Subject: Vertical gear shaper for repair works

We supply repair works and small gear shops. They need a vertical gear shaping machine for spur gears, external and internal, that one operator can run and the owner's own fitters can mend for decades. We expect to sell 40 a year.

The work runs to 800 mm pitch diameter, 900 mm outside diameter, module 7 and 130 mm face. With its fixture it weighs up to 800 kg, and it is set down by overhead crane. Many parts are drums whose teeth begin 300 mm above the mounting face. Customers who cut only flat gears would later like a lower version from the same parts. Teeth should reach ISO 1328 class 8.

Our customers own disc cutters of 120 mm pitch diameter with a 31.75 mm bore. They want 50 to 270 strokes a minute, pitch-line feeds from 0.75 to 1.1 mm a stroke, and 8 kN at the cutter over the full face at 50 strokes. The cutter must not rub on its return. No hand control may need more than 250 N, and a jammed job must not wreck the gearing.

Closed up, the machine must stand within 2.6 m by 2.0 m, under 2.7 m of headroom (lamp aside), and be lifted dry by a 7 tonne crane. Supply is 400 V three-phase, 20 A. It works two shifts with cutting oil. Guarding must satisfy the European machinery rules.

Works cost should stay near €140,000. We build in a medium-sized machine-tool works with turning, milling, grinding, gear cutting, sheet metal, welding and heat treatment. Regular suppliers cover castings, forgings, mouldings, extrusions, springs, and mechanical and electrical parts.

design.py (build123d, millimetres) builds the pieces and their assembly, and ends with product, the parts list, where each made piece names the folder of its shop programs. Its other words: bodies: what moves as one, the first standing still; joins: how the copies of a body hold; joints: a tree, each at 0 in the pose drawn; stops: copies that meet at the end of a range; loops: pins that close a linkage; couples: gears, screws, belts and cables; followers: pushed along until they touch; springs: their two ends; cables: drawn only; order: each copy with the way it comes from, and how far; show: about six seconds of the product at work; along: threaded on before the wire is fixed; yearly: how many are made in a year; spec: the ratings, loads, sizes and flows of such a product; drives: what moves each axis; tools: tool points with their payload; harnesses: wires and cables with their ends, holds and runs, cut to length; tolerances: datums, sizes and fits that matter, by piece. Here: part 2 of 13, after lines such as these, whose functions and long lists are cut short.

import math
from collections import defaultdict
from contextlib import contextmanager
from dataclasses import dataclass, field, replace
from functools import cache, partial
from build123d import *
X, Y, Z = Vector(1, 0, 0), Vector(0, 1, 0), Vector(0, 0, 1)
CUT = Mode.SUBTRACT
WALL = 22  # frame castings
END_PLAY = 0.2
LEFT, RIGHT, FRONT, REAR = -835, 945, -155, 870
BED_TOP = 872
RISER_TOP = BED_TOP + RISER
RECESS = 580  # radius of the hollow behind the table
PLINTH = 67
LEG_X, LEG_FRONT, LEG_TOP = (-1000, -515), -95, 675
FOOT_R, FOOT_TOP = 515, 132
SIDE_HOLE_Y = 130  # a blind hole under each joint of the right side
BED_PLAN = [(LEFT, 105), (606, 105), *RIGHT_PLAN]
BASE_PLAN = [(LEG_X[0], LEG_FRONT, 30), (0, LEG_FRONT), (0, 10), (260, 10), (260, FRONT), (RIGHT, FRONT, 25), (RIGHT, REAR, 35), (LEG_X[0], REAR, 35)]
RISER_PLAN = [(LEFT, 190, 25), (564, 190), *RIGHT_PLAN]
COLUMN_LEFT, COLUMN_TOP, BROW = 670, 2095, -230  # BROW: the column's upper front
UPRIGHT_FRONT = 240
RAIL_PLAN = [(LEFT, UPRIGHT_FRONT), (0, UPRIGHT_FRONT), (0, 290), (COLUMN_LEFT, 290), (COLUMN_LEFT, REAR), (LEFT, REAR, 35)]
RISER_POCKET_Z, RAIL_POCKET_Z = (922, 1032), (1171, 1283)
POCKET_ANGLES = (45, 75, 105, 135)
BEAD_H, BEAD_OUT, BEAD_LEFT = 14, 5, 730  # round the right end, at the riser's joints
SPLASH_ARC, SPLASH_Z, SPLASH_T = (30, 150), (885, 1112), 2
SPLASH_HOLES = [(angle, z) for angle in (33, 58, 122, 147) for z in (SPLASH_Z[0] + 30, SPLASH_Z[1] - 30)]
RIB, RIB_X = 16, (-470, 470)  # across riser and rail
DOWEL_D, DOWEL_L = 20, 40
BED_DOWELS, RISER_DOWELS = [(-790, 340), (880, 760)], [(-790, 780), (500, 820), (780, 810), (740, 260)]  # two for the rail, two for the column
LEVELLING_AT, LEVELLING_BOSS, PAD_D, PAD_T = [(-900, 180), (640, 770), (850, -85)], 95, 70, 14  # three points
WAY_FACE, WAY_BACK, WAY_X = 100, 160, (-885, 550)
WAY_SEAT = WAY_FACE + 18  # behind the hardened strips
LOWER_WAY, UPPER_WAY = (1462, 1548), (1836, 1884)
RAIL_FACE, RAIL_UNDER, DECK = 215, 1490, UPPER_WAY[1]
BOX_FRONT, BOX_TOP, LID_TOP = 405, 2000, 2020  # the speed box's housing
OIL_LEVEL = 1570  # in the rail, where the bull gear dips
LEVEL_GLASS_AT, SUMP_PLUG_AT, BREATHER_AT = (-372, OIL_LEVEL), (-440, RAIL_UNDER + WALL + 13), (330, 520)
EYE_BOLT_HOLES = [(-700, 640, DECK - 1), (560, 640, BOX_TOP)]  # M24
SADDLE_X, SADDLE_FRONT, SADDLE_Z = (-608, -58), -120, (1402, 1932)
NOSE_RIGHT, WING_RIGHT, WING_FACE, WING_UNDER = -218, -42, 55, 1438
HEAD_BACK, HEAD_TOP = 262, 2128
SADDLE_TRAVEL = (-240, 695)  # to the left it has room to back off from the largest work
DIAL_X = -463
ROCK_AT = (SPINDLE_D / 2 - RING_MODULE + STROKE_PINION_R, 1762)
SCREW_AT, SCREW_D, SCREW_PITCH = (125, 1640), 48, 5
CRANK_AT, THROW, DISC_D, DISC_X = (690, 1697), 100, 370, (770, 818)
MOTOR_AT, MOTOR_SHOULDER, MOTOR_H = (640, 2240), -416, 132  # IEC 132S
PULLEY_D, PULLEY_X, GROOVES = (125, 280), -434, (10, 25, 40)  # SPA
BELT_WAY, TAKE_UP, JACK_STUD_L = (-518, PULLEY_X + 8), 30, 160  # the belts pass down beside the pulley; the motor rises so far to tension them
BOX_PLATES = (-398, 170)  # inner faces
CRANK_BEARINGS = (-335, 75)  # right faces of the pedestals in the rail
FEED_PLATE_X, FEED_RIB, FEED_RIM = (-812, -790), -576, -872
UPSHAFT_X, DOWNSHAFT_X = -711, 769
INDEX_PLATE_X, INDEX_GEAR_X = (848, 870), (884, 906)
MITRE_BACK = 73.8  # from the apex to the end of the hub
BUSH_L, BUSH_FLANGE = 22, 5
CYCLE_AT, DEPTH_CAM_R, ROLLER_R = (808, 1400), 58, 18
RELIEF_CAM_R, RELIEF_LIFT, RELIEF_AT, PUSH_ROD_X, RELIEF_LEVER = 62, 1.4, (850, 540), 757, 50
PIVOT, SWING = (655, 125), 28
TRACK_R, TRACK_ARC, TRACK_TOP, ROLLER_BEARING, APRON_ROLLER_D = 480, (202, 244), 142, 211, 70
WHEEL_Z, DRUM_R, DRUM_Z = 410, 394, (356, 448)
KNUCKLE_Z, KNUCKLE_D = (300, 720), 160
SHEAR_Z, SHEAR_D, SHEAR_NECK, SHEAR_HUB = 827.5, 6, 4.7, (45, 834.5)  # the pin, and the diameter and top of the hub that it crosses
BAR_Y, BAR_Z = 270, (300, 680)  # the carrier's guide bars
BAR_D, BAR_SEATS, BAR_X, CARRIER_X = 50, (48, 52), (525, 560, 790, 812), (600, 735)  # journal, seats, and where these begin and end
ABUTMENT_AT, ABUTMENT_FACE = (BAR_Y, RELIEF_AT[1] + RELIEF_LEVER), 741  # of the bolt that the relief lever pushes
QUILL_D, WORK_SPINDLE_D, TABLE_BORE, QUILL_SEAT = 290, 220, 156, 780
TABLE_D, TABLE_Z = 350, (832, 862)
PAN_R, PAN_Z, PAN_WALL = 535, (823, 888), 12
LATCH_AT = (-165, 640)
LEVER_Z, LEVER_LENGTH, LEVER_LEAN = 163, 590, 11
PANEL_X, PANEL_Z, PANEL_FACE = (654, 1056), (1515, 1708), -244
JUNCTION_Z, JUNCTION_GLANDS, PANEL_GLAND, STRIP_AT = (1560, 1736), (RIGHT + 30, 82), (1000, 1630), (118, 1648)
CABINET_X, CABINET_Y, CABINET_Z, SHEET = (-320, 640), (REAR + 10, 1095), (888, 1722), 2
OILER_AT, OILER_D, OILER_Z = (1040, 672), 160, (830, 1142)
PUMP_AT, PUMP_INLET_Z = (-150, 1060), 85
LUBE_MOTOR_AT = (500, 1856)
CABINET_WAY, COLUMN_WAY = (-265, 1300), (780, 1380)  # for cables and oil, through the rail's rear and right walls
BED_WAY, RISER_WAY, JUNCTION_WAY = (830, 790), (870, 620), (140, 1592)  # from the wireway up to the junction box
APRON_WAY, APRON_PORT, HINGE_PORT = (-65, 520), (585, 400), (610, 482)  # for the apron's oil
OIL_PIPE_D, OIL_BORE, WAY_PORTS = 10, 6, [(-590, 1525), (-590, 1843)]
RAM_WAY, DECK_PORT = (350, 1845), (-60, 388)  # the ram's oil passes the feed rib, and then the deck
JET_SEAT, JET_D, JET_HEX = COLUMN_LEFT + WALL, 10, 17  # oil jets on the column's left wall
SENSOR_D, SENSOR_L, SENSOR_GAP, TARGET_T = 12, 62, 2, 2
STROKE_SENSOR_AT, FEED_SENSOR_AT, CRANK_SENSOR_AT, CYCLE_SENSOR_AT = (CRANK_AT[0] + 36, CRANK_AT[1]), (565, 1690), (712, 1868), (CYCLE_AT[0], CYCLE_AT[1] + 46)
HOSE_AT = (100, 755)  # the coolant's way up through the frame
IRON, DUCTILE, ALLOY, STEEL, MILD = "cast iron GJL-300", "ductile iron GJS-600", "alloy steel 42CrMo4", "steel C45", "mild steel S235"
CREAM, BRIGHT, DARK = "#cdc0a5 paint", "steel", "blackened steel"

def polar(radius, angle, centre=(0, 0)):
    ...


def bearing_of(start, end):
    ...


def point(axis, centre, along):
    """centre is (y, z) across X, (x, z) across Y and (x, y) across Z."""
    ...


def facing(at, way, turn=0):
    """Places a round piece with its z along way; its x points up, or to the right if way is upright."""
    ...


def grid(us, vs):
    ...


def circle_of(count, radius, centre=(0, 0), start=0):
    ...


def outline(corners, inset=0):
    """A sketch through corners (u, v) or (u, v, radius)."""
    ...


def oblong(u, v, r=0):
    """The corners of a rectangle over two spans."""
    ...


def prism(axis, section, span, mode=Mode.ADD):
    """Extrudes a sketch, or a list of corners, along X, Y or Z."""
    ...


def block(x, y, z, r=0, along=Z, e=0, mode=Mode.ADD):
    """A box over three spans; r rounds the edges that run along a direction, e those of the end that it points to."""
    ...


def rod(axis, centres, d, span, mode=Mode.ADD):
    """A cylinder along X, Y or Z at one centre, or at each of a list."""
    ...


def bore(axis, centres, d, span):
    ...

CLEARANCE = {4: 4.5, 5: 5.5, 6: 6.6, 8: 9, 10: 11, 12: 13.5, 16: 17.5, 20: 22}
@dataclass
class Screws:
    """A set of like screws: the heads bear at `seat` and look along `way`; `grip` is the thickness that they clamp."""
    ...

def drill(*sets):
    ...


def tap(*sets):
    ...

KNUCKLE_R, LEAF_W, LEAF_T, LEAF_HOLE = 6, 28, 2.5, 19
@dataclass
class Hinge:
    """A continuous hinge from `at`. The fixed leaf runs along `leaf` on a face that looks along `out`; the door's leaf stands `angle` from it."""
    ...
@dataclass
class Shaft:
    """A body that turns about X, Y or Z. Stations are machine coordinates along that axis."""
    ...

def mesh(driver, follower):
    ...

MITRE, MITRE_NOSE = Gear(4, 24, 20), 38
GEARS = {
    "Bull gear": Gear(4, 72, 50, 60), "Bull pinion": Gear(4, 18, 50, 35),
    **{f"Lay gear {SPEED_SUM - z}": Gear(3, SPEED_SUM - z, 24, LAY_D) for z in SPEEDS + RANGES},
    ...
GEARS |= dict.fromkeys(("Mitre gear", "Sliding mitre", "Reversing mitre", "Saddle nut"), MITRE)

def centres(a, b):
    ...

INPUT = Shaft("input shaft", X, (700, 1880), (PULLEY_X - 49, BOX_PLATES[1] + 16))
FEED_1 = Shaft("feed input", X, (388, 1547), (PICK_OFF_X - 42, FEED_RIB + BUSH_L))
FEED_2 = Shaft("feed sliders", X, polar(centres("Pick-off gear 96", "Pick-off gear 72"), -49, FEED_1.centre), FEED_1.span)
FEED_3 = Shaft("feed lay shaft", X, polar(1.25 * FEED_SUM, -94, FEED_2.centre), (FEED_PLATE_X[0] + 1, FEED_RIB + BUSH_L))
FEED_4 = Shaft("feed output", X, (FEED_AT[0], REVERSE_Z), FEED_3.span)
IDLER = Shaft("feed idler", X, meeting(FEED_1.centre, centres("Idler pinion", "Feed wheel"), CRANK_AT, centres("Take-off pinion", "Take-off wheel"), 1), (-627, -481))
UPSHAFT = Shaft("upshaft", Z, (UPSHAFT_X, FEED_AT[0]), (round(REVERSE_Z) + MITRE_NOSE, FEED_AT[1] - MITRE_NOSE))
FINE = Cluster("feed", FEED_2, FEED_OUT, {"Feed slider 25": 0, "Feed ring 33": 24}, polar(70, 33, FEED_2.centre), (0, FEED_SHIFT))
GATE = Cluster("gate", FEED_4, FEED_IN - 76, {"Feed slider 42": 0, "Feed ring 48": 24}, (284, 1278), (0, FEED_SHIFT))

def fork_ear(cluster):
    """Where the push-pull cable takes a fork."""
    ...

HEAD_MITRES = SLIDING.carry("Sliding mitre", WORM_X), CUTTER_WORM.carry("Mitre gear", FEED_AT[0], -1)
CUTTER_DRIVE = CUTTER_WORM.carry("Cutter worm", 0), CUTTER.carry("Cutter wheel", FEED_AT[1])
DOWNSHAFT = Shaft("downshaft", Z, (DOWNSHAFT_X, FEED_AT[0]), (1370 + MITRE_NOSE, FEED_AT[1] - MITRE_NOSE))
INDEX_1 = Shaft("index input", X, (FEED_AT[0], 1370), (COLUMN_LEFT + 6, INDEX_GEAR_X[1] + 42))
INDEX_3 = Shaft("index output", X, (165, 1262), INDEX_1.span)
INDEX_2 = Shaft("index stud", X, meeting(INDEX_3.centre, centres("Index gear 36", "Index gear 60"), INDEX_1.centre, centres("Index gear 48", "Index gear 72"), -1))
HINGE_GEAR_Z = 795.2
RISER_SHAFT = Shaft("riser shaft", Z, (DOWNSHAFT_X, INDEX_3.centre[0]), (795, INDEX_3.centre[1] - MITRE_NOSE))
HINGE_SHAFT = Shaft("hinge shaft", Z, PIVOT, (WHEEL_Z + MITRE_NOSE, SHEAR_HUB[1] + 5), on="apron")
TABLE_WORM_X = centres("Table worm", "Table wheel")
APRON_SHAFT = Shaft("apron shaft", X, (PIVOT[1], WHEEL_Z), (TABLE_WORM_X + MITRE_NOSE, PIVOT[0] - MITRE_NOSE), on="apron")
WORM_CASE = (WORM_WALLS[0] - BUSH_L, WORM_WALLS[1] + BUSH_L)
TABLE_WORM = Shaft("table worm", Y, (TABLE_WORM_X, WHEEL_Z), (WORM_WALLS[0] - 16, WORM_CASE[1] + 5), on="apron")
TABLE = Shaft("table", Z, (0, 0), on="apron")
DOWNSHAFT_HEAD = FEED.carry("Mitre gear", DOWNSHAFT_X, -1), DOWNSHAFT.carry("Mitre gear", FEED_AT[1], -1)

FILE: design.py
DOWNSHAFT_FOOT = DOWNSHAFT.carry("Mitre gear", INDEX_1.centre[1]), INDEX_1.carry("Mitre gear", DOWNSHAFT_X)
COLUMN_IN = COLUMN_LEFT + WALL + BUSH_FLANGE + END_PLAY
INDEX_COLLAR = INDEX_1.carry("Collar", COLUMN_IN)
FIRST_INDEX = INDEX_1.carry("Index gear 48", INDEX_GEAR_X[1]), INDEX_2.carry("Index gear 72", INDEX_GEAR_X[1])
SECOND_INDEX = INDEX_2.carry("Index gear 36", INDEX_GEAR_X[0] + 2), INDEX_3.carry("Index gear 60", INDEX_GEAR_X[0])
EXTERNAL_MITRE, INTERNAL_MITRE = (Shaft(f"{work} mitre", X, INDEX_3.centre).carry("Reversing mitre", DOWNSHAFT_X, way) for work, way in (("external", -1), ("internal", 1)))
RISER_HEAD = EXTERNAL_MITRE, RISER_SHAFT.carry("Mitre gear", INDEX_3.centre[1], -1)
RISER_COLLAR = RISER_SHAFT.carry("Collar", BED_TOP - BUSH_FLANGE - END_PLAY, -1)
HINGE_GEARS = RISER_SHAFT.carry("Hinge gear", HINGE_GEAR_Z), HINGE_SHAFT.carry("Shear gear", HINGE_GEAR_Z, body="shear gear")
HINGE_MITRES = HINGE_SHAFT.carry("Mitre gear", WHEEL_Z), APRON_SHAFT.carry("Mitre gear", PIVOT[0], -1)
WORM_MITRES = APRON_SHAFT.carry("Mitre gear", TABLE_WORM_X), TABLE_WORM.carry("Mitre gear", PIVOT[1])
TABLE_DRIVE = TABLE_WORM.carry("Table worm", 0, -1), TABLE.carry("Table wheel", WHEEL_Z)

# Depth cam: one turn for 1.46 turns of the table
CAM_WORM_Z = CYCLE_AT[1] - centres("Cam worm", "Cam wheel")
CAM_WORM_Y = INDEX_3.centre[0] - math.sqrt(centres("Cam pinion", "Cam gear") ** 2 - (CAM_WORM_Z - INDEX_3.centre[1]) ** 2)
CAM_WORM = Shaft("cam worm", X, (CAM_WORM_Y, CAM_WORM_Z), (COLUMN_LEFT + 6, RIGHT - 10))
CAM_Y = (CAM_WORM_Y + GEARS["Cam wheel"].face / 2, 92)
CAM_BEARING = CAM_Y[1] + END_PLAY + BUSH_FLANGE  # the face that takes the bush behind the cam
CAM_SHAFT = Shaft("depth cam", Y, CYCLE_AT, (-190, CAM_Y[1] + 22))
CAM_GEARS = INDEX_3.carry("Cam pinion", COLUMN_IN), CAM_WORM.carry("Cam gear", COLUMN_IN)
CAM_DRIVE = CAM_WORM.carry("Cam worm", CYCLE_AT[0]), CAM_SHAFT.carry("Cam wheel", CAM_WORM_Y, -1)
CAM_COLLAR = CAM_WORM.carry("Collar", RIGHT - 8 - BUSH_L - BUSH_FLANGE - END_PLAY, -1)
CYCLE_DIAL = CAM_SHAFT.carry("Cycle dial", FRONT - BUSH_FLANGE - END_PLAY - 28)
DEPTH_LEVER_AT = (CYCLE_AT[0] - DEPTH_CAM_R - ROLLER_R, (CYCLE_AT[1] + SCREW_AT[1]) / 2)
DEPTH_ARM = DEPTH_LEVER_AT[1] - CYCLE_AT[1]

# Hand gearing: the saddle's nut and the apron's lever
NUT = Shaft("saddle nut", X, SCREW_AT, on="saddle")
SETTING = Shaft("saddle dial", Y, (DIAL_X, SCREW_AT[1]), (SADDLE_FRONT - 30, SCREW_AT[0] - MITRE_NOSE), on="saddle", turn=90)
NUT_MITRES = NUT.carry("Saddle nut", DIAL_X), SETTING.carry("Mitre gear", SCREW_AT[0], -1)
SADDLE_DIAL = SETTING.carry("Saddle dial", SADDLE_FRONT - 1 - END_PLAY, -1)
TRUNNION = Shaft("apron", Z, PIVOT, (LEVER_Z + MITRE_NOSE, 352), on="relief")
LEVER = Shaft("apron lever", Y, (PIVOT[0], LEVER_Z), (-255, PIVOT[1] - MITRE_NOSE), on="relief", turn=-LEVER_LEAN)
LEVER_MITRES = LEVER.carry("Mitre gear", PIVOT[1], -1), TRUNNION.carry("Mitre gear", LEVER_Z)
APRON_LEVER = LEVER.carry("Apron lever", -195.2, -1)
for pair in (HEAD_MITRES, CUTTER_DRIVE, DOWNSHAFT_HEAD, DOWNSHAFT_FOOT, FIRST_INDEX, SECOND_INDEX, RISER_HEAD, HINGE_GEARS, HINGE_MITRES,
             WORM_MITRES, TABLE_DRIVE, CAM_GEARS, CAM_DRIVE, NUT_MITRES, LEVER_MITRES, (RISER_HEAD[1], INTERNAL_MITRE)):
    mesh(*pair)

# The table's reverser: two mitres run free on the index output. As drawn, the dog clutch takes the left one, and the table turns against the cutter
# for external work; with the right one it turns with the cutter, for internal work
REVERSE_SHIFT, CLUTCH_BORE, CLUTCH_D, CLUTCH_GROOVE = 18, 35, 60, 16
DOG_R, DOG_D, DOG_L = 24, 8, 70
CLUTCH_ROOM = (DOWNSHAFT_X - MITRE_NOSE + END_PLAY, DOWNSHAFT_X + MITRE_NOSE - END_PLAY)
CLUTCH_X = (CLUTCH_ROOM[0], CLUTCH_ROOM[1] - REVERSE_SHIFT)
CLUTCH = Shaft("reversing clutch", X, INDEX_3.centre, CLUTCH_X, on="reversing fork")
CLUTCH_SLEEVE, CLUTCH_COLLAR = INDEX_3.carry("Clutch sleeve", CLUTCH_ROOM[1], -1), INDEX_3.carry("Collar", DOWNSHAFT_X + MITRE_BACK, -1)
CLUTCH_SLEEVE.turn = 90 - INDEX_3.turn
REVERSER = Shaft("reversing screw", X, (222, 1385), (745, INDEX_PLATE_X[1] + 32))
REVERSING_KNOB = REVERSER.carry("Reversing knob", INDEX_PLATE_X[1] + END_PLAY)
REVERSING_FORK_X = (sum(CLUTCH_X) - CLUTCH_GROOVE) / 2

# Relief shaft and apron latch
RELIEF_SHAFT = Shaft("relief shaft", Y, RELIEF_AT, (227, 960))
RELIEF_LEVER_SEAT, RELIEF_ARM = RELIEF_SHAFT.carry("Relief lever", BAR_Y - 12.5), RELIEF_SHAFT.carry("Relief arm", CRANK_AT[0] - 12.5)
RELIEF_BUSH_Y, RELIEF_BOSS_Y = (REAR - 25, REAR + 5), (RELIEF_LEVER_SEAT.station - END_PLAY - 30, RELIEF_LEVER_SEAT.station - END_PLAY)
RELIEF_BORES, RELIEF_HUB_D, RELIEF_HUB_L, RELIEF_TOE_D = {"Relief lever": 45, "Relief arm": 46}, 70, 80, 40
RELIEF_KEYS = ((RELIEF_LEVER_SEAT, 1), (RELIEF_ARM, -1))  # the side from which each key is slid under its hub
LATCH = Shaft("latch", X, LATCH_AT, (-284, 470), on="apron", turn=90)
LATCH_LEVER, LATCH_HOOK = LATCH.carry("Latch lever", 416, -1), LATCH.carry("Latch hook", -283)

# ---------------------------------------------------------------- Screw sets and hinges
RISER_POCKETS = [((-806, 226), -X), ((-585, 225), -Y), ((635, 114), Vector(*polar(1, 206))), ((912, 285), X), ((908, 830), Y), ((-800, 830), Y)]  # bolt, and the way out
RISER_BOLTS = Screws(20, 80, Z, RISER_POCKET_Z[0], [at for at, _ in RISER_POCKETS], RISER_POCKET_Z[0] - BED_TOP, "Bolt")
RAIL_BOLTS = Screws(20, 80, Z, RAIL_POCKET_Z[0], [*(polar(RECESS + 30, a) for a in POCKET_ANGLES), (-800, 215), (-580, 215), (635, 235)], RAIL_POCKET_Z[0] - RISER_TOP, "Bolt")
COLUMN_BOLTS = Screws(20, 80, Z, RAIL_POCKET_Z[0], [(905, 830), (895, 440)], RAIL_POCKET_Z[0] - RISER_TOP, "Bolt")
COLUMN_SCREWS = Screws(16, 45, X, COLUMN_LEFT + WALL, [*grid((480, 810), (1550, 1850)), (420, 1260), (420, 1420)], WALL)
TRACK_SCREWS = Screws(6, 16, Z, TRACK_TOP - 7, [polar(TRACK_R, a, PIVOT) for a in (TRACK_ARC[0] + 2, sum(TRACK_ARC) / 2, TRACK_ARC[1] - 2)], 3, sunk=7)
SEAT_SCREWS = Screws(16, 45, Z, LEG_TOP + 25, grid((-590, -550), (-50, 50)), 25)
REAR_COVER_SCREWS = Screws(8, 20, Y, REAR + 6, grid((505, 770), (130, 595)), 6)
SEAT_STEP = 2  # milled off a cast lug, under a screw's head
SHOULDER_SCREWS = Screws(8, 25, Z, LEG_TOP + 10, grid((-880,), (85, 450)), 10)
QUILL_SCREWS = Screws(12, 30, Z, QUILL_SEAT + 9, circle_of(6, 165), 9, sunk=13)
TABLE_SCREWS = Screws(10, 30, Z, TABLE_Z[1] - 12, circle_of(8, 100, start=TABLE.turn + 22.5), 18, sunk=12)
WHEEL_SCREWS = Screws(10, 30, -Z, 376, circle_of(6, 89, start=TABLE.turn + 30), 12)
WHEEL_COVER_SCREWS = Screws(8, 20, -Z, DRUM_Z[0] - 8, [*(polar(381, a) for a in range(60, 330, 40)), (430, WORM_CASE[0] + 14), (430, WORM_CASE[1] - 14), (520, 80), (520, 170)], 8)
TRUNNION_ANGLES = (-100, -35, 35, 100)
TRUNNION_SCREWS = Screws(10, 40, -Z, KNUCKLE_Z[0] + 32, [polar(68, TRUNNION.turn + a, PIVOT) for a in TRUNNION_ANGLES], 24, sunk=32)
CARRIER_SCREWS = Screws(16, 45, Z, 750, grid((625, 710), (245, 295)), 20, sunk=40)
CIRCLIP_Z, CIRCLIP_GROOVE = SHEAR_HUB[1] + END_PLAY, (23.9, 1.3)  # DIN 471 for a shaft of 25
PAN_SCREWS = Screws(8, 20, Z, PAN_Z[0] + 4, circle_of(6, 235, start=30), 4, sunk=8)
OUTRIGGER_SCREWS = Screws(16, 140, -Z, 246, [(477, -113), (527, -113), (502, -77)], DRUM_Z[0] - 246, sunk=18)
KEEPER_SCREWS = Screws(12, 30, -Z, WING_UNDER - 7, grid((-570, -440, -170, -80), (80,)), 7, sunk=13)
GIB_SCREWS = Screws(10, 40, Y, 202, grid((-540, -333, -126), (1868,)), 30)
HEAD_SCREWS = Screws(12, 45, Z, SADDLE_Z[1] + 20, [(-480, -80), (-480, 200), (-200, 200), (-375, 200)], 20)
HOOD_SCREWS = Screws(8, 20, Y, HEAD_BACK + 8, grid((-355, -275), (HEAD_TOP - 20,)), 8, sunk=9)
HOOD_WINDOW_AT = (-361, 2241)
HOOD_WINDOW_SCREWS = Screws(5, 12, -Y, SADDLE_FRONT - 6, grid((HOOD_WINDOW_AT[0] - 66, HOOD_WINDOW_AT[0] + 66), (HOOD_WINDOW_AT[1] - 42, HOOD_WINDOW_AT[1] + 42)), 6, "Button screw")
MITRE_CASE_SCREWS = Screws(8, 25, Y, HEAD_BACK + 12, [(-232, 2000), (-232, 2080), (-170, 1958), (-100, 1958)], 12)
NUT_COVER_AT = (-127, 1632)
NUT_COVER_SCREWS = Screws(5, 12, -Y, WING_FACE - 5, circle_of(2, 58, NUT_COVER_AT, 90), 5, "Button screw")
BRACKET_SCREWS = Screws(12, 30, Z, LOWER_WAY[1] + 12, grid((-865, -805), (130,)), 12)
HOUSING_SCREWS = Screws(10, 30, Z, DECK + 15, [*grid((-798,), (285, 375)), *grid((-594,), (298, 362))], 15)  # the ram's oil meter passes before the right pair
HOUSING_LID_SCREWS = Screws(6, 16, Z, 2106, grid((-774, -622), (274, 386)), 6)
LID_SCREWS = Screws(10, 40, Z, LID_TOP, grid((-400, -100, 200), (420, 859)), 20)
BOX_PLATE_SCREWS = [Screws(12, 45, Z, LID_TOP, grid((x,), (480, 600, 745)), 20) for x in (BOX_PLATES[0] - 12.5, BOX_PLATES[1] + 12.5)]
MOTOR_FEET = MOTOR_AT[1] - MOTOR_H
MOTOR_BOLTS = Screws(10, 30, Z, MOTOR_FEET + 16, grid((MOTOR_SHOULDER + 89, MOTOR_SHOULDER + 229), (MOTOR_AT[0] - 108, MOTOR_AT[0] + 108)), 16)
PULLEY_SCREW = Screws(10, 30, -X, PULLEY_X - 56, [INPUT.centre], 7)
JACK_STUDS = grid((MOTOR_SHOULDER + 60, MOTOR_SHOULDER + 260), (MOTOR_AT[0] - 160, MOTOR_AT[0] + 160))
BELT_GUARD_SCREWS = Screws(8, 20, Z, LID_TOP + 6, grid((-540,), (580, 820)), 6)
FEED_PLATE_SCREWS = Screws(8, 25, -X, FEED_PLATE_X[0] + 9, [(333, 1681), (452, 1681), (561, 1480), (561, 1390), (550, 1268), (328, 1268)], 13, sunk=9)
FEED_CAP_SCREWS = Screws(6, 16, -X, FEED_PLATE_X[0] - 2, circle_of(3, 46, FEED_3.centre, -90), 2, sunk=6)
DIVIDER_W, DIVIDER_H, DIVIDER_T = 76, 108, 45
DIVIDER_HOLES = Screws(8, 40, Z, 28, [(43, 15), (-42, 2)], 28, sunk=17)
FEED_METER, HINGE_METER = facing((FEED_PLATE_X[0], 350, 1342), -X), facing((812, 172, 664), X, 90)  # the oil dividers' places
COLUMN_METER = facing((JET_SEAT, 550, 1680), X)
DIVIDER_SCREWS, HINGE_METER_SCREWS, COLUMN_METER_SCREWS = (
    replace(DIVIDER_HOLES, way=way, seat=place.position.X + DIVIDER_HOLES.seat * way.X, centres=[tuple(round(c) for c in (place * Pos(*at)).position)[1:] for at in DIVIDER_HOLES.centres])
    for place, way in ((FEED_METER, -X), (HINGE_METER, X), (COLUMN_METER, X)))
LEFT_COVERS_Y, LOWER_COVER_Z = (636, 834), (1205, 1524)
COUNTER_COVER_SCREWS = Screws(6, 16, -X, LEFT - 4, [*grid((820,), (1550, 1770)), (650, 1660)], 4)
LOWER_COVER_SCREWS = Screws(6, 16, -X, LEFT - 6, grid((650, 820), (LOWER_COVER_Z[0] + 14, LOWER_COVER_Z[1] - 14)), 6)
NICHE_RIM, NICHE_CORNER, NICHE_WALL, NICHE_FLOOR = 11, 32, 6, (LEFT + 34, LEFT + 42)  # the lower cover's recess
VALVE_BLOCK = ((NICHE_FLOOR[0] - 30, NICHE_FLOOR[0]), (664, 770), (1394, 1444))
VALVE_SCREWS = Screws(6, 25, -X, NICHE_FLOOR[0] - 17, [(682, 1433), (752, 1405)], 17, sunk=13)
VALVE_X, VALVE_PORTS = sum(VALVE_BLOCK[0]) / 2, {"inlet": (708, 1332), "outlet": (726, 1374)}  # where a pipe seats in each fitting
VALVE_PIPE_ASIDE, VALVE_PIPE_DOWN, VALVE_PIPE_END = 64, 52, LEFT + 62
VALVE_WAYS = [(y + VALVE_PIPE_ASIDE, z - VALVE_PIPE_DOWN) for y, z in VALVE_PORTS.values()]
GATE_SCREWS = Screws(5, 12, -Y, UPRIGHT_FRONT - 4, grid((-815, -560), (1232, 1358)), 4, "Button screw")
INDEX_PLATE_SCREWS = Screws(10, 30, X, INDEX_PLATE_X[1] - 11, [(125, 1455), (485, 1455), (485, 1215), (125, 1370)], 11, sunk=11)
QUADRANT_R, QUADRANT_SWING = 215, (-10, 4)
QUADRANT_TAIL = polar(QUADRANT_R, bearing_of(INDEX_3.centre, INDEX_2.centre), INDEX_3.centre)
QUADRANT_BOLT = Screws(12, 30, X, INDEX_PLATE_X[1] + 12, [QUADRANT_TAIL], 12)
INDEX_COVER_SCREWS = Screws(8, 40, X, RIGHT + 16, [(91, 1345), (521, 1345)], 16, sunk=SEAT_STEP)
COLUMN_LID_SCREWS = Screws(8, 20, Z, COLUMN_TOP + 6, grid((700, 905), (-10, 460)), 6)
ROCK_CAP_SCREWS = Screws(8, 20, X, RIGHT - 7, circle_of(3, 68, ROCK_AT, 90), 3, sunk=9)
SIDE_CAPS = [(700, 1404), CAM_WORM.centre]
SIDE_CAP_SCREWS = [Screws(6, 16, X, RIGHT - 6, circle_of(4, 33, at, 45), 2, sunk=6) for at in SIDE_CAPS]
SIGHT_GLASSES, SIDE_PLUGS, REAR_PLUG_AT = [(361, 1978), (737, 1978)], [(221, 1978), (574, 1978), (612, 1427), (615, 1316)], (878, 1327)
SIDE_HOLES = [(244, 1644), (184, 1532), (160, 1162), (199, 1162)]  # for pipe clips
PANEL_BOX_SCREWS = Screws(8, 25, -Y, FRONT - 8, grid((741, 921), (1580, 1675)), 8)
PANEL_SCREWS = Screws(6, 16, -Y, PANEL_FACE - 5, grid((668, 861, 1042), (1558, 1697)), 5)
JUNCTION_SCREWS = Screws(6, 16, X, RIGHT + 8, grid((45, 191), (1580, 1660)), 6)
JUNCTION_LID = RIGHT + 70
JUNCTION_LID_SCREWS = Screws(4, 25, X, JUNCTION_LID + 10, grid((STRIP_AT[0],), (1565, 1731)), 10, "Button screw")
STRIP_SCREWS = Screws(4, 25, X, RIGHT + 18, circle_of(2, 45, STRIP_AT), 16, "Button screw")
WINDOW_SCREWS = Screws(5, 12, -X, RIGHT + 24, grid((-20, 332, 685), (248, 697)), 4, "Button screw")
OILER_SCREWS = [Screws(8, 25, X, RIGHT + 10, grid((OILER_AT[1] - 100, OILER_AT[1] + 100), (z,)), 10) for z in (OILER_Z[0] - 15, OILER_Z[1] + 14)]
GEAR_PLATE_Y = CABINET_Y[0] + SHEET + 16  # the face that carries the switchgear
CABINET_SCREWS = Screws(10, 40, Y, GEAR_PLATE_Y, [(-195, 1685), (598, 1685), (-195, 1190), (565, 1325)], SHEET + 16)
WIREWAY_SCREWS = Screws(8, 20, Y, REAR + 3, grid((-280, 300, 890), (705,)), 3)
PUMP_SCREWS = Screws(10, 30, Y, REAR + 14, grid((PUMP_AT[0] - 55, PUMP_AT[0] + 55), (PUMP_INLET_Z,)), 14)
LUBE_MOTOR_SCREWS = Screws(10, 30, Y, REAR + 12, circle_of(4, 82.5, LUBE_MOTOR_AT, 45), 12)  # IEC 80 B5
LAMP_AT = (825, 215)
LAMP_SCREWS = Screws(6, 16, Z, COLUMN_TOP + 12, circle_of(2, 28, LAMP_AT, 90), 6)
SADDLE_PLATES = {"Name plate": ((-429, 1836), 290, 112), "Warning plate": ((-335, 1683), 96, 96), "Data plate": ((-368, 1523), 190, 116)}
PLATE_SCREWS = {name: Screws(4, 8, -Y, SADDLE_FRONT - 2, grid((x - w / 2 + 7, x + w / 2 - 7), (z - h / 2 + 7, z + h / 2 - 7)), 2, "Button screw")
                for name, ((x, z), w, h) in SADDLE_PLATES.items()}
HEAD_PLATE_Y, HEAD_PLATE_Z = (-85, 185), (1975, 2085)
HEAD_PLATE_SCREWS = Screws(4, 8, X, SADDLE_X[1] + 3, grid((HEAD_PLATE_Y[0] + 7, HEAD_PLATE_Y[1] - 7), (HEAD_PLATE_Z[0] + 7, HEAD_PLATE_Z[1] - 7)), 2, "Button screw")
LEDGE = 215  # beside the apron lever
OILER_PLATE_SCREWS = Screws(4, 8, X, RIGHT + 2, grid((597, 663), (1215,)), 2, "Button screw")
NOSE_PLATE_SCREWS = Screws(4, 8, X, NOSE_RIGHT + 2, grid((-30,), (1587, 1653)), 2, "Button screw")
LEDGE_PLATE_SCREWS = Screws(4, 8, Z, LEDGE + 2, grid((757,), (-85, -19)), 2, "Button screw")
CHART_SCREWS = Screws(4, 8, X, RIGHT + 2, grid((330,), (1814, 1894)), 2, "Button screw")
GUARD_PLATE_SCREWS = Screws(4, 8, -Y, -137, grid((-955, -889), (669,)), 2, "Button screw")
KNUCKLE_FACE, KNUCKLE_COVER_AT, KNUCKLE_LOBE_AT = 32, (643, 608), (655, 546)
KNUCKLE_COVER_SCREWS = Screws(6, 16, -Y, KNUCKLE_FACE - 8, [polar(35, 90, KNUCKLE_COVER_AT), *(polar(38, a, KNUCKLE_LOBE_AT) for a in (20, 160, 270))], 8)
HINGE_PLATE_SCREWS = Screws(4, 8, -Y, KNUCKLE_FACE - 2, grid((617, 683), (698,)), 2, "Button screw")


CRANK_DOOR_Y, CRANK_DOOR_Z = 413, (1494, 1902)
TOP_COVER_BACK, TOP_COVER_Z = -90, 1842
DIAL_DOOR_X, DIAL_DOOR_Z = (660, RIGHT), (1322, 1508)
SIDE_DOOR_Y, SIDE_DOOR_Z = (-92, 800), (207, 743)
FEED_DOOR_Y, FEED_DOOR_Z = (UPRIGHT_FRONT, 630), (1180, 1770)
GUARD_LEFT, DOOR_GAP = -1035, 0.5
CRANK_TARGET_Y, FEED_TARGET_X, SIDE_TARGET_X = REAR - 8, FEED_RIM - 20, RIGHT + 20  # the doors' faces that carry the targets
CRANK_SENSOR_Y, FEED_SENSOR_X, SIDE_SENSOR_X = CRANK_TARGET_Y - TARGET_T - SENSOR_GAP, FEED_TARGET_X + TARGET_T + SENSOR_GAP, SIDE_TARGET_X - TARGET_T - SENSOR_GAP
SIDE_SENSOR_AT = (775, 650)  # in the bed's wall, at the side door's free edge
CRANK_LATCH_AT, LATCH_GRIP = (745, 1526), 32.5
ROCKER_GUARD_T, SHIFT_CABLE_WAYS = 3, [(903, 1925), (903, 1895)]
ROCKER_GUARD_SCREWS = Screws(6, 16, -Y, TOP_COVER_BACK - ROCKER_GUARD_T, grid((706, 909), (1853, 2007)), ROCKER_GUARD_T)
CRANK_HINGE = Hinge((RIGHT + KNUCKLE_R, CRANK_DOOR_Y, CRANK_DOOR_Z[0] + 4), -Y, X, 400, 180)
TOP_HINGE = Hinge((COLUMN_LEFT + 62, TOP_COVER_BACK, COLUMN_TOP + KNUCKLE_R), Y, Z, 150, 180)
DIAL_HINGE = Hinge((RIGHT + KNUCKLE_R, FRONT, 1490), Y, X, 150, 180)
SIDE_HINGE = Hinge((RIGHT + KNUCKLE_R, SIDE_DOOR_Y[0] - KNUCKLE_R, 275), -Y, X, 400, 90)
FEED_HINGE = Hinge((FEED_RIM, UPRIGHT_FRONT - KNUCKLE_R, 1650), X, -Y, 400, 180)
GUARD_HINGE = Hinge((GUARD_LEFT - KNUCKLE_R, LEG_FRONT, 210), Y, -X, 400, 180)
CABINET_HINGES = [Hinge((CABINET_X[1] + KNUCKLE_R, CABINET_Y[1], z), -Y, X, 400, 180) for z in (CABINET_Z[0] + 16, CABINET_Z[1] - 416)]
CABINET_HINGE_HOLES, DOOR_HINGE_HOLES = ([at for hinge in CABINET_HINGES for at in hinge.screws(door).centres] for door in (False, True))

# ---------------------------------------------------------------- Pieces
MAKERS, PIECES = {}, {}


def made(name, material, finish, **more):
    def note(maker):
        MAKERS[name], PIECES[name] = maker, {"folder": maker.__name__[5:], "material": material, "finish": finish, **more}
        return maker
    return note


def bought(name, sold_as, **more):
    def note(maker):
        MAKERS[name], PIECES[name] = maker, {"bought": sold_as, **more}
        return maker
    return note


def thread(male, d, pitch, start, end, axis=Z, centre=(0, 0)):
    return {"male": male, "d": d, "pitch": pitch, "from": list(point(axis, centre, start)), "to": list(point(axis, centre, end))}


# Frame
def bed_body(inset):
    """The bed's outside, or with an inset the room within its walls."""
    g = inset
    with BuildPart(mode=Mode.PRIVATE) as body:
        prism(Z, outline(BASE_PLAN, g), (g, LEG_TOP - g))
        prism(Z, outline(BED_PLAN, g), (LEG_TOP - 50, BED_TOP - 1.5 * g))
        block((LEG_X[1] - g, 157 + g), (-400, 235 + g), (0, BED_TOP), 30 + g, mode=CUT)
        bore(Z, (0, 0), 2 * (DRUM_R + 25 + g), (330 - g, BED_TOP))
        bore(Z, (0, 0), 2 * (RECESS + g), (790 - g, BED_TOP))
        if inset:
            block((100 - g, RIGHT), (-400, 340 + g), (0, BED_TOP), mode=CUT)
    return body.part


def swung(at):
    """Where a point of the apron comes to when it is swung out."""
    return polar(math.dist(PIVOT, at), bearing_of(PIVOT, at) + SWING, PIVOT)


ROLLER_AXIS = Vector(*polar(1, ROLLER_BEARING))
ROLLER_SEAT = facing((*polar(TRACK_R - 15 - END_PLAY, ROLLER_BEARING, PIVOT), TRACK_TOP + APRON_ROLLER_D / 2), ROLLER_AXIS)
STOP_Z, STOP_GAP = 40, 34  # the stop screw over the foot, and its bracket behind the head's top
STOP_FRAME = Pos(*swung(tuple((ROLLER_SEAT * Pos(0, -20, -18)).position)[:2]), FOOT_TOP) * Rot(0, 0, ROLLER_BEARING + SWING + 90)  # where the roller's lug arrives, along x
STOP_HOLES = grid((STOP_GAP + 15,), (34, 62))
STOP_SCREWS = Screws(10, 40, Z, FOOT_TOP + 20, [tuple((STOP_FRAME * Pos(*at)).position)[:2] for at in STOP_HOLES], 20)
STRAINER_AT, MANIFOLD_AT, OIL_INLET, GAUGE_PORT = (75, 385), (430, 430), (275, 775), 75
STRAINER_SCREWS = Screws(8, 25, X, 822, circle_of(3, 112, STRAINER_AT, 90), 10)
MANIFOLD_SCREWS = Screws(8, 40, X, 837, grid((MANIFOLD_AT[0] - 45, MANIFOLD_AT[0] + 45), (MANIFOLD_AT[1] - 15,)), 25, sunk=60)
FILTER_AT, FILTER_HEAD = (850, 585), ((812, 884), (550, 620), (412, 468))
REGULATOR = (812, 868), (430, 570), (628, 696)
FILTER_SCREWS = Screws(6, 25, X, 827, grid((562, 608), (456,)), 15, sunk=57)
REGULATOR_SCREWS = Screws(6, 25, X, 827, grid((442, 558), (685,)), 15, sunk=41)

@made("Bed", IRON, CREAM, threads=[*(thread(False, 24, 3, PAD_T + 1, LEVELLING_BOSS, Z, at) for at in LEVELLING_AT), thread(False, SENSOR_D, 1, RIGHT - WALL, RIGHT, X, SIDE_SENSOR_AT)])
def make_bed():
    foot = [polar(FOOT_R, a, PIVOT) for a in (193, 220, 247)]
    with BuildPart() as bed:
        add(bed_body(0))
        with BuildPart(mode=CUT):  # the toe of the left leg is rounded
            block((LEG_X[0] - 5, LEG_X[1] + 5), (LEG_FRONT - 5, 120), (0, 140))
            block(LEG_X, (LEG_FRONT, 200), (0, 150), 30, -Z, 16, CUT)
        with BuildPart(mode=CUT):
            add(bed_body(WALL))
            rod(Z, RISER_BOLTS.centres, 70, (BED_TOP - 55, BED_TOP), CUT)
            block((-620, LEG_X[1]), (LEG_FRONT, 90), (LEG_TOP - 40, LEG_TOP), mode=CUT)
            for x in (-540, 478):  # ribs, which wall the coolant sump
                block((x, x + 18), (0, REAR), (0, BED_TOP), mode=CUT)
        with BuildSketch(mode=Mode.PRIVATE) as curved_foot:
            with BuildLine():
                ThreePointArc(*foot)
                Polyline(foot[2], (500, -318), (640, FRONT), (640, 20), (foot[0][0] + 20, 20), foot[0])
            make_face()
            fillet([curved_foot.vertices().sort_by_distance(at)[0] for at in (foot[2], (500, -318))], 35)
        with BuildPart() as foot_block:
            extrude(curved_foot.sketch, FOOT_TOP)
            for end, radius in ((0, 16), (-1, 8)):
                fillet([e for e in foot_block.edges().group_by(Axis.Z)[end] if e.center().Y < -100], radius)
        prism(Y, [(100, FOOT_TOP), (583, FOOT_TOP), (583, 100), (728, 100), (728, LEDGE, 6), (790, LEDGE, 10), (790, 785, 40), (744, 822, 20), (744, 845), (100, 845)],
              (-260, 340), CUT)  # the room for the apron's hinge
        block((742, 795), (20, 50), (200, 830))
        block((742, 795), (-25, 30), (556, 622), 20, X)
        with BuildPart(mode=CUT):  # the foot is hollow from below
            extrude(offset(curved_foot.sketch, -WALL, kind=Kind.INTERSECTION, mode=Mode.PRIVATE), FOOT_TOP - WALL)
            block((190, 600), (-40, 320), (0, FOOT_TOP - WALL), 40)
            block((105, 300), (35, 320), (0, FOOT_TOP - WALL), 40)
            for x in ((392, 392 + RIB), (560, RIGHT)):
                block(x, (-400, 400), (0, FOOT_TOP), mode=CUT)
            bore(Z, STOP_SCREWS.centres, 40, (FOOT_TOP - 34, FOOT_TOP))
            block((560 + RIB, 780), (-118, 320), (0, 100 - WALL), 30)
            block((780 + WALL, 900 - WALL), (-30, 345), (0, PLINTH), 25)
        block((812, RIGHT - WALL), (FRONT + WALL, 380), (WALL + PLINTH, BED_TOP - 55), mode=CUT)
        block((750, 815), (FRONT + WALL, 340), (100 + WALL, LEDGE - WALL), 15, X, mode=CUT)
        block((790, 812), (350, 640), (WALL, BED_TOP - WALL))
        block((880, RIGHT - WALL), (350, REAR - WALL), (WALL, PLINTH + WALL))
        block((RIGHT - 30, RIGHT), (-55, 760), (240, 715), 30, X, mode=CUT)  # behind the glazed door
        block((RIGHT, RIGHT + 22), (SIDE_DOOR_Y[1] + 6, SIDE_DOOR_Y[1] + 26), (225, 738), 0, X, 6)
        prism(Z, [(645, FRONT), (RIGHT, FRONT), (RIGHT, REAR), (900, REAR), (900, FRONT + 15, 25), (645, FRONT + 15)], (0, PLINTH), CUT)  # toe room
        block((800, RIGHT), (160, 255), (0, PLINTH), mode=CUT)  # pinch bar slot
        block((520, 560), (235, 345), (260, 720), 12, X)
        block((GUARD_LEFT, LEG_X[0] + 30), (LEG_FRONT, LEG_FRONT + 40), (150, LEG_TOP))
        block((LEFT, -672), (100, 118), (LEG_TOP, 732), mode=CUT)
        block((-940, -580), (LEG_FRONT, LEG_FRONT + WALL), (150, 600), 40, Y, mode=CUT)
        block((-210, 470), (REAR - WALL, REAR), (140, 600), 45, Y, mode=CUT)  # the sump's mouth
        block((530, 745), (REAR - WALL, REAR), (160, 565), 30, Y, mode=CUT)
        block((-920, -620), (300, 780), (0, WALL), 50, mode=CUT)
        rod(Z, LEVELLING_AT[:2], PAD_D + 20, (0, 36))
        rod(Z, LEVELLING_AT, 50, (0, LEVELLING_BOSS))
        bore(Z, LEVELLING_AT, PAD_D + 2, (0, PAD_T + 1))
        bore(Z, LEVELLING_AT, 24, (0, LEVELLING_BOSS))
        bore(Z, BED_DOWELS, DOWEL_D, (BED_TOP - DOWEL_L / 2, BED_TOP))
        block((-70, 70), (442, 530), (760, 790), 20, mode=CUT)  # takes the pan's drain
        for d, start in zip(BAR_SEATS, BAR_X):
            bore(X, grid((BAR_Y,), BAR_Z), d, (start, BAR_X[-1]))
        bore(X, ABUTMENT_AT, 36, (780, 812))
        bore(Z, RISER_SHAFT.centre, 140, (785, BED_TOP))
        bore(Z, (PUSH_ROD_X, CRANK_AT[0]), 25, (800, BED_TOP))
        block((795, 895), RELIEF_BOSS_Y, (RELIEF_AT[1] - 38, RELIEF_AT[1] + 38), 12, Y)
        for span in (RELIEF_BOSS_Y, (REAR - WALL, REAR)):
            bore(Y, RELIEF_AT, 48, span)
        bore(Y, (PUMP_AT[0], PUMP_INLET_Z), 50, (REAR - WALL, REAR))
        bore(Z, HOSE_AT, 40, (800, BED_TOP))
        bore(Y, BED_WAY, 50, (REAR - WALL, REAR))
        bore(Z, RISER_WAY, 60, (800, BED_TOP))
        bore(X, APRON_WAY, 40, (790, 812))
        bore(X, OIL_INLET, 10.5, (RIGHT - WALL, RIGHT))
        bore(X, SIDE_SENSOR_AT, SENSOR_D, (RIGHT - WALL, RIGHT))
        bore(X, (SIDE_HOLE_Y, BED_TOP - 20), 10, (RIGHT - 12, RIGHT))
        tap(RISER_BOLTS, TRACK_SCREWS, STOP_SCREWS, SEAT_SCREWS, REAR_COVER_SCREWS, SHOULDER_SCREWS, OILER_SCREWS[0], WIREWAY_SCREWS, PUMP_SCREWS,
            STRAINER_SCREWS, MANIFOLD_SCREWS, FILTER_SCREWS, REGULATOR_SCREWS, HINGE_METER_SCREWS, LEDGE_PLATE_SCREWS, SIDE_HINGE.screws(False), GUARD_HINGE.screws(False))
    return bed.part


def bolt_pocket(at, out, heights, grow=0, half=56, mode=CUT):
    """A niche round a bolt, open along out; grown, it is the metal that backs it."""
    with BuildPart(mode=Mode.PRIVATE) as niche:
        block((-36 - grow, 150), (-half - grow, half + grow), (heights[0] - 3 * grow, heights[1] + grow), 30 + grow, Z, 22 + grow)
    add(niche.part.moved(Plane(at, out, Z).location), mode=mode)


def bead(plan, z):
    """A raised band that hides the mismatch of two castings at their joint."""
    with BuildPart() as band:
        prism(Z, outline(plan, -BEAD_OUT), (z, z + BEAD_H))
        fillet(band.edges().filter_by(Plane.XY), BEAD_OUT - 1)
        block((BEAD_LEFT, RIGHT + 20), (FRONT - 20, REAR + 20), (z, z + BEAD_H), mode=Mode.INTERSECT)
    add(band.part)


def splash_screws():
    return [facing((*polar(RECESS - SPLASH_T, angle), z), (*polar(-1, angle), 0)) for angle, z in SPLASH_HOLES]


@made("Splash sheet", "steel DC01", CREAM)
def make_splash_sheet():
    """Lines the riser's recess, and drips into the bed."""
    with BuildPart() as sheet:
        with BuildSketch(Plane.XZ.rotated((0, 0, SPLASH_ARC[0]))):
            add(outline(oblong((RECESS - SPLASH_T, RECESS), SPLASH_Z)))
        revolve(axis=Axis.Z, revolution_arc=SPLASH_ARC[1] - SPLASH_ARC[0])
        with Locations(*splash_screws()):
            Cylinder(CLEARANCE[6] / 2, 10, mode=CUT)
    return sheet.part


@made("Riser", IRON, CREAM)
def make_riser():
    niches = [((LEFT + 18, 300), -X, 200), *((at, out, 56) for at, out in RISER_POCKETS[1:])]  # the first runs along the left side
    with BuildPart() as riser:
        prism(Z, RISER_PLAN, (BED_TOP, RISER_TOP))
        bore(Z, (0, 0), 2 * RECESS, (BED_TOP, RISER_TOP))
        chamfer(riser.edges().group_by(Axis.Z)[0] + riser.edges().group_by(Axis.Z)[-1], 3)
        for z in (BED_TOP, RISER_TOP - BEAD_H):
            bead(RISER_PLAN, z)
        with BuildPart(mode=CUT):
            prism(Z, outline(RISER_PLAN, WALL), (BED_TOP + WALL, RISER_TOP - WALL))
            bore(Z, (0, 0), 2 * (RECESS + WALL), (BED_TOP, RISER_TOP))
            for at, out, half in niches:
                bolt_pocket(at, out, RISER_POCKET_Z, 16, half)
            bore(Z, RAIL_BOLTS.centres + COLUMN_BOLTS.centres, 70, (RISER_TOP - 50, RISER_TOP))
            for x in RIB_X:
                block((x - RIB / 2, x + RIB / 2), (0, REAR), (BED_TOP, RISER_TOP), mode=CUT)
        for at, out, half in niches:
            bolt_pocket(at, out, RISER_POCKET_Z, half=half)
        for x, y in (((-760, -520), (420, 740)), ((-400, 400), (680, 810)), ((560, 830), (400, 740))):  # core openings
            block(x, y, (BED_TOP, RISER_TOP), 40, mode=CUT)
        with Locations(*splash_screws()):
            Cylinder(3, 38, mode=CUT)
        bore(X, (SIDE_HOLE_Y, RISER_TOP - 34), 10, (RIGHT - 12, RIGHT))
        bore(Z, RISER_SHAFT.centre, 35, (BED_TOP, RISER_TOP))
        bore(Z, RISER_WAY, 60, (BED_TOP, RISER_TOP))
        bore(Z, BED_DOWELS, DOWEL_D, (BED_TOP, BED_TOP + WALL))
        bore(Z, RISER_DOWELS, DOWEL_D, (RISER_TOP - WALL, RISER_TOP))
        drill(RISER_BOLTS)
        tap(RAIL_BOLTS, COLUMN_BOLTS)
    return riser.part


CABLE_WAY = (570, 1935)  # from the column into the speed box
FEED_OPENING = [(264, 1205, 20), (600, 1205, 20), (600, 1545, 15), (505, 1545, 25), (505, 1745, 30), (264, 1745, 20)]
FEED_WINDOW = [(264, 1290), (350, 1290), (370, 1264), (520, 1264), (551, 1300), (551, 1505), (530, 1520), (486, 1523), (486, 1660), (290, 1660), (290, 1450), (264, 1440)]


@made("Rail", IRON, CREAM, threads=[thread(False, SENSOR_D, 1, x, x + WALL, X, at) for x, at in ((FEED_RIB, STROKE_SENSOR_AT), (FEED_RIM, FEED_SENSOR_AT))])
def make_rail():
    pockets = [(polar(RECESS + 30, a), polar(-1, a)) for a in POCKET_ANGLES]
    with BuildPart() as rail:
        prism(Z, RAIL_PLAN, (RISER_TOP, RAIL_UNDER))
        prism(Z, [(LEFT, 190, 25), (564, 190), (COLUMN_LEFT, -24), (COLUMN_LEFT, 400), (LEFT, 400)], (RISER_TOP, RAIL_POCKET_Z[0]))
        block((470, COLUMN_LEFT), (262, 300), (1325, RAIL_UNDER))
        bore(Z, (0, 0), 2 * RECESS, (RISER_TOP, RAIL_UNDER))
        prism(Z, [(LEFT, RAIL_FACE), (COLUMN_LEFT, RAIL_FACE), (COLUMN_LEFT, REAR), (LEFT, REAR, 35)], (RAIL_UNDER, DECK - 1))
        block((-565, COLUMN_LEFT), (BOX_FRONT, REAR), (DECK - 10, BOX_TOP))
        block(*HOUSING_FOOT, (DECK - 10, DECK))
        prism(X, [(WAY_SEAT, LOWER_WAY[0]), (WAY_BACK, LOWER_WAY[0]), (WAY_BACK, RAIL_UNDER), (RAIL_FACE, RAIL_UNDER), (RAIL_FACE, LOWER_WAY[1]),
                  (WAY_SEAT, LOWER_WAY[1])], (WAY_X[0], COLUMN_LEFT))
        prism(X, [(WAY_SEAT, UPPER_WAY[0]), (WAY_BACK, UPPER_WAY[0]), (RAIL_FACE, 1800), (RAIL_FACE, 1850), (WAY_BACK, 1850), (WAY_BACK, DECK),
                  (WAY_SEAT, DECK)], (WAY_X[0], COLUMN_LEFT))
        block((WAY_X[0], LEFT), (178, RAIL_FACE), (RAIL_UNDER, DECK), mode=CUT)
        for way in (LOWER_WAY, UPPER_WAY):
            block((WAY_X[1], COLUMN_LEFT), (WAY_FACE + 1, WAY_BACK), way)
        end_wall = (WING_RIGHT + SADDLE_TRAVEL[1], COLUMN_LEFT)
        block(end_wall, (88, RAIL_FACE), (LOWER_WAY[0], DECK))
        bore(X, ROCK_AT, 78, end_wall)
        bore(X, SCREW_AT, 56, end_wall)
        with BuildPart(mode=CUT):
            prism(Z, outline(RAIL_PLAN, WALL), (RISER_TOP + WALL, RAIL_UNDER + WALL))
            bore(Z, (0, 0), 2 * (RECESS + WALL), (RISER_TOP, RAIL_UNDER + WALL))
            block((LEFT + WALL, COLUMN_LEFT - WALL), (RAIL_FACE + WALL, REAR - WALL), (RAIL_UNDER + WALL, DECK - WALL))
            block((-543, COLUMN_LEFT - WALL), (BOX_FRONT + 30, REAR - WALL), (DECK - 30, BOX_TOP - WALL))
            for at, out in pockets:
                bolt_pocket(at, out, RAIL_POCKET_Z, 16)
            block((FEED_RIB, FEED_RIB + BUSH_L), (RAIL_FACE, 620), (RISER_TOP, DECK), mode=CUT)
            block((FEED_RIB, FEED_RIB + BUSH_L), (620, REAR), (1620, DECK), mode=CUT)
            block((RIB_X[0] - RIB / 2, COLUMN_LEFT), (RAIL_FACE, REAR), (RAIL_UNDER, RAIL_UNDER + WALL), mode=CUT)  # the oil sump's floor and dam
            block((RIB_X[0] - RIB / 2, RIB_X[0] + RIB / 2), (RAIL_FACE, REAR), (RAIL_UNDER, OIL_LEVEL + 30), mode=CUT)
            for x in (-250, 0, 250, RIB_X[1]):  # ribs behind the ways
                block((x - RIB / 2, x + RIB / 2), (RAIL_FACE, 330), (RAIL_UNDER, DECK), mode=CUT)
            for x, y, z in EYE_BOLT_HOLES:
                bore(Z, (x, y), 56, (z - 50, z))
            bore(X, IDLER.centre, 70, (FEED_RIB, FEED_RIB + 2 * BUSH_L))
            bore(X, COLUMN_SCREWS.centres, 50, (COLUMN_LEFT - 40, COLUMN_LEFT))
            for x in CRANK_BEARINGS:
                block((x - 50, x), (CRANK_AT[0] - 56, REAR + 60), (CRANK_AT[1] - 70, CRANK_AT[1] + 56), 40, X, mode=CUT)
        for at, out in pockets:
            bolt_pocket(at, out, RAIL_POCKET_Z)
        block((-90, 240), (500, 640), (1318, 1466), 12, Y, mode=CUT)  # the hose's window
        block((-532, 215), (BOX_FRONT + 30, REAR - WALL), (DECK, BOX_TOP), mode=CUT)
        block(BELT_WAY, (REAR - WALL, REAR), (1800, 1965), 15, Y, mode=CUT)  # under the guard: the belts are rolled over the rims here
        bore(X, IDLER.centre, 2 * GEARS["Take-off wheel"].radius + 14, (-540, -490))
        for x, y in (((-760, -600), (420, 740)), ((-400, 400), (700, 810))):  # core openings
            block(x, y, (RISER_TOP, RISER_TOP + WALL), 40, mode=CUT)
        block((FEED_RIM, FEED_PLATE_X[1] + WALL), FEED_DOOR_Y, FEED_DOOR_Z, 35, X)
        prism(X, FEED_OPENING, (FEED_RIM, FEED_PLATE_X[1]), CUT)
        prism(X, FEED_WINDOW, (FEED_PLATE_X[1], FEED_PLATE_X[1] + WALL), CUT)
        block((FEED_PLATE_X[1], FEED_PLATE_X[1] + WALL), (280, 585), (1208, 1250), 12, X, mode=CUT)  # for the oil lines
        block((FEED_RIM + WALL, FEED_PLATE_X[1] + WALL), (527, 608), (1567, 1748), 15, X, mode=CUT)
        block((LEFT, LEFT + WALL), (660, 810), (1570, 1770), 20, X, mode=CUT)
        prism(X, niche_outline(NICHE_WALL + 2.5), (LEFT, LEFT + WALL), CUT)
        block((-768, -582), (UPRIGHT_FRONT, UPRIGHT_FRONT + WALL), (1222, 1368), 6, Y, mode=CUT)
        rod(Y, CABINET_SCREWS.centres, 50, (REAR, CABINET_Y[0]))
        bore(X, [s.centre for s in (IDLER, FEED_1, FEED_2, FEED_3, FEED_4)], 35, (FEED_RIB, FEED_RIB + BUSH_L))
        bore(X, IDLER.centre, 35, (FEED_RIB, FEED_RIB + 2 * BUSH_L))
        bore(X, FINE.rod, SHIFT_ROD_D, (FEED_RIB, FEED_RIB + BUSH_L))
        bore(X, GATE.rod, SHIFT_ROD_D, (FEED_PLATE_X[1], FEED_RIB))
        bore(X, GATE.rod, SHIFT_SPIGOT[0], (FEED_RIB, FEED_RIB + BUSH_L))
        bore(X, fork_ear(FINE), 10, (FEED_RIB, FEED_RIB + BUSH_L))
        block((FEED_RIB, FEED_RIB + BUSH_L), *around(RAM_WAY, 40, 30), 10, X, mode=CUT)
        bore(Z, DECK_PORT, OIL_BORE, (DECK - WALL, DECK))
        bore(X, CABLE_WAY, 70, (COLUMN_LEFT - WALL, COLUMN_LEFT))
        bore(X, CRANK_AT, 76, (CRANK_BEARINGS[0] - 50, CRANK_BEARINGS[1]))
        bore(X, [CRANK_AT, IDLER.centre], 110, (COLUMN_LEFT - WALL, COLUMN_LEFT))  # for the boring bar
        bore(Z, BRACKET_SCREWS.centres, 15, (LOWER_WAY[0], LOWER_WAY[1] - 21))  # for the tap
        bore(Z, UPSHAFT.centre, 40, (DECK - 30, DECK))
        bore(Y, LUBE_MOTOR_AT, 130.1, (REAR - WALL, REAR))
        bore(Z, RISER_DOWELS[:2], DOWEL_D, (RISER_TOP, RISER_TOP + WALL))
        for x, y, z in EYE_BOLT_HOLES:
            bore(Z, (x, y), 24, (z - 40, z))
        bore(Y, WAY_PORTS, OIL_BORE, (WAY_FACE, RAIL_FACE + WALL))
        for at, d in ((CABINET_WAY, 51), (LEVEL_GLASS_AT, 60), (SUMP_PLUG_AT, 20)):
            bore(Y, at, d, (REAR - WALL, REAR))
        bore(Z, BREATHER_AT, 20, (BOX_TOP - WALL, BOX_TOP))
        bore(X, COLUMN_WAY, 50, (COLUMN_LEFT - WALL, COLUMN_LEFT))
        bore(X, STROKE_SENSOR_AT, SENSOR_D, (FEED_RIB, FEED_RIB + BUSH_L))
        bore(X, FEED_SENSOR_AT, SENSOR_D, (FEED_RIM, FEED_RIM + WALL))
        drill(RAIL_BOLTS, *WAY_SCREWS)
        tap(COLUMN_SCREWS, BRACKET_SCREWS, HOUSING_SCREWS, LID_SCREWS, FEED_PLATE_SCREWS, COUNTER_COVER_SCREWS, GATE_SCREWS, CABINET_SCREWS,
            LOWER_COVER_SCREWS, LUBE_MOTOR_SCREWS, FEED_HINGE.screws(False))
    return rail.part


WAY_SCREWS = [Screws(8, 40, Y, WAY_SEAT + 30, grid(range(WAY_X[0] + 35, WAY_X[1], 195), (z,)), 30, sunk=12) for z in (LOWER_WAY[0] + 14, DECK - 17)]


def way_strip(heights, screws):
    with BuildPart() as strip:
        block(WAY_X, (WAY_FACE, WAY_SEAT), heights)
        bore(Y, WAY_PORTS, 3, (WAY_FACE, WAY_BACK))
        tap(screws)
    return strip.part


@made("Lower way", STEEL, BRIGHT)
def make_lower_way():
    return way_strip(LOWER_WAY, WAY_SCREWS[0])


@made("Upper way", STEEL, BRIGHT)
def make_upper_way():
    return way_strip(UPPER_WAY, WAY_SCREWS[1])
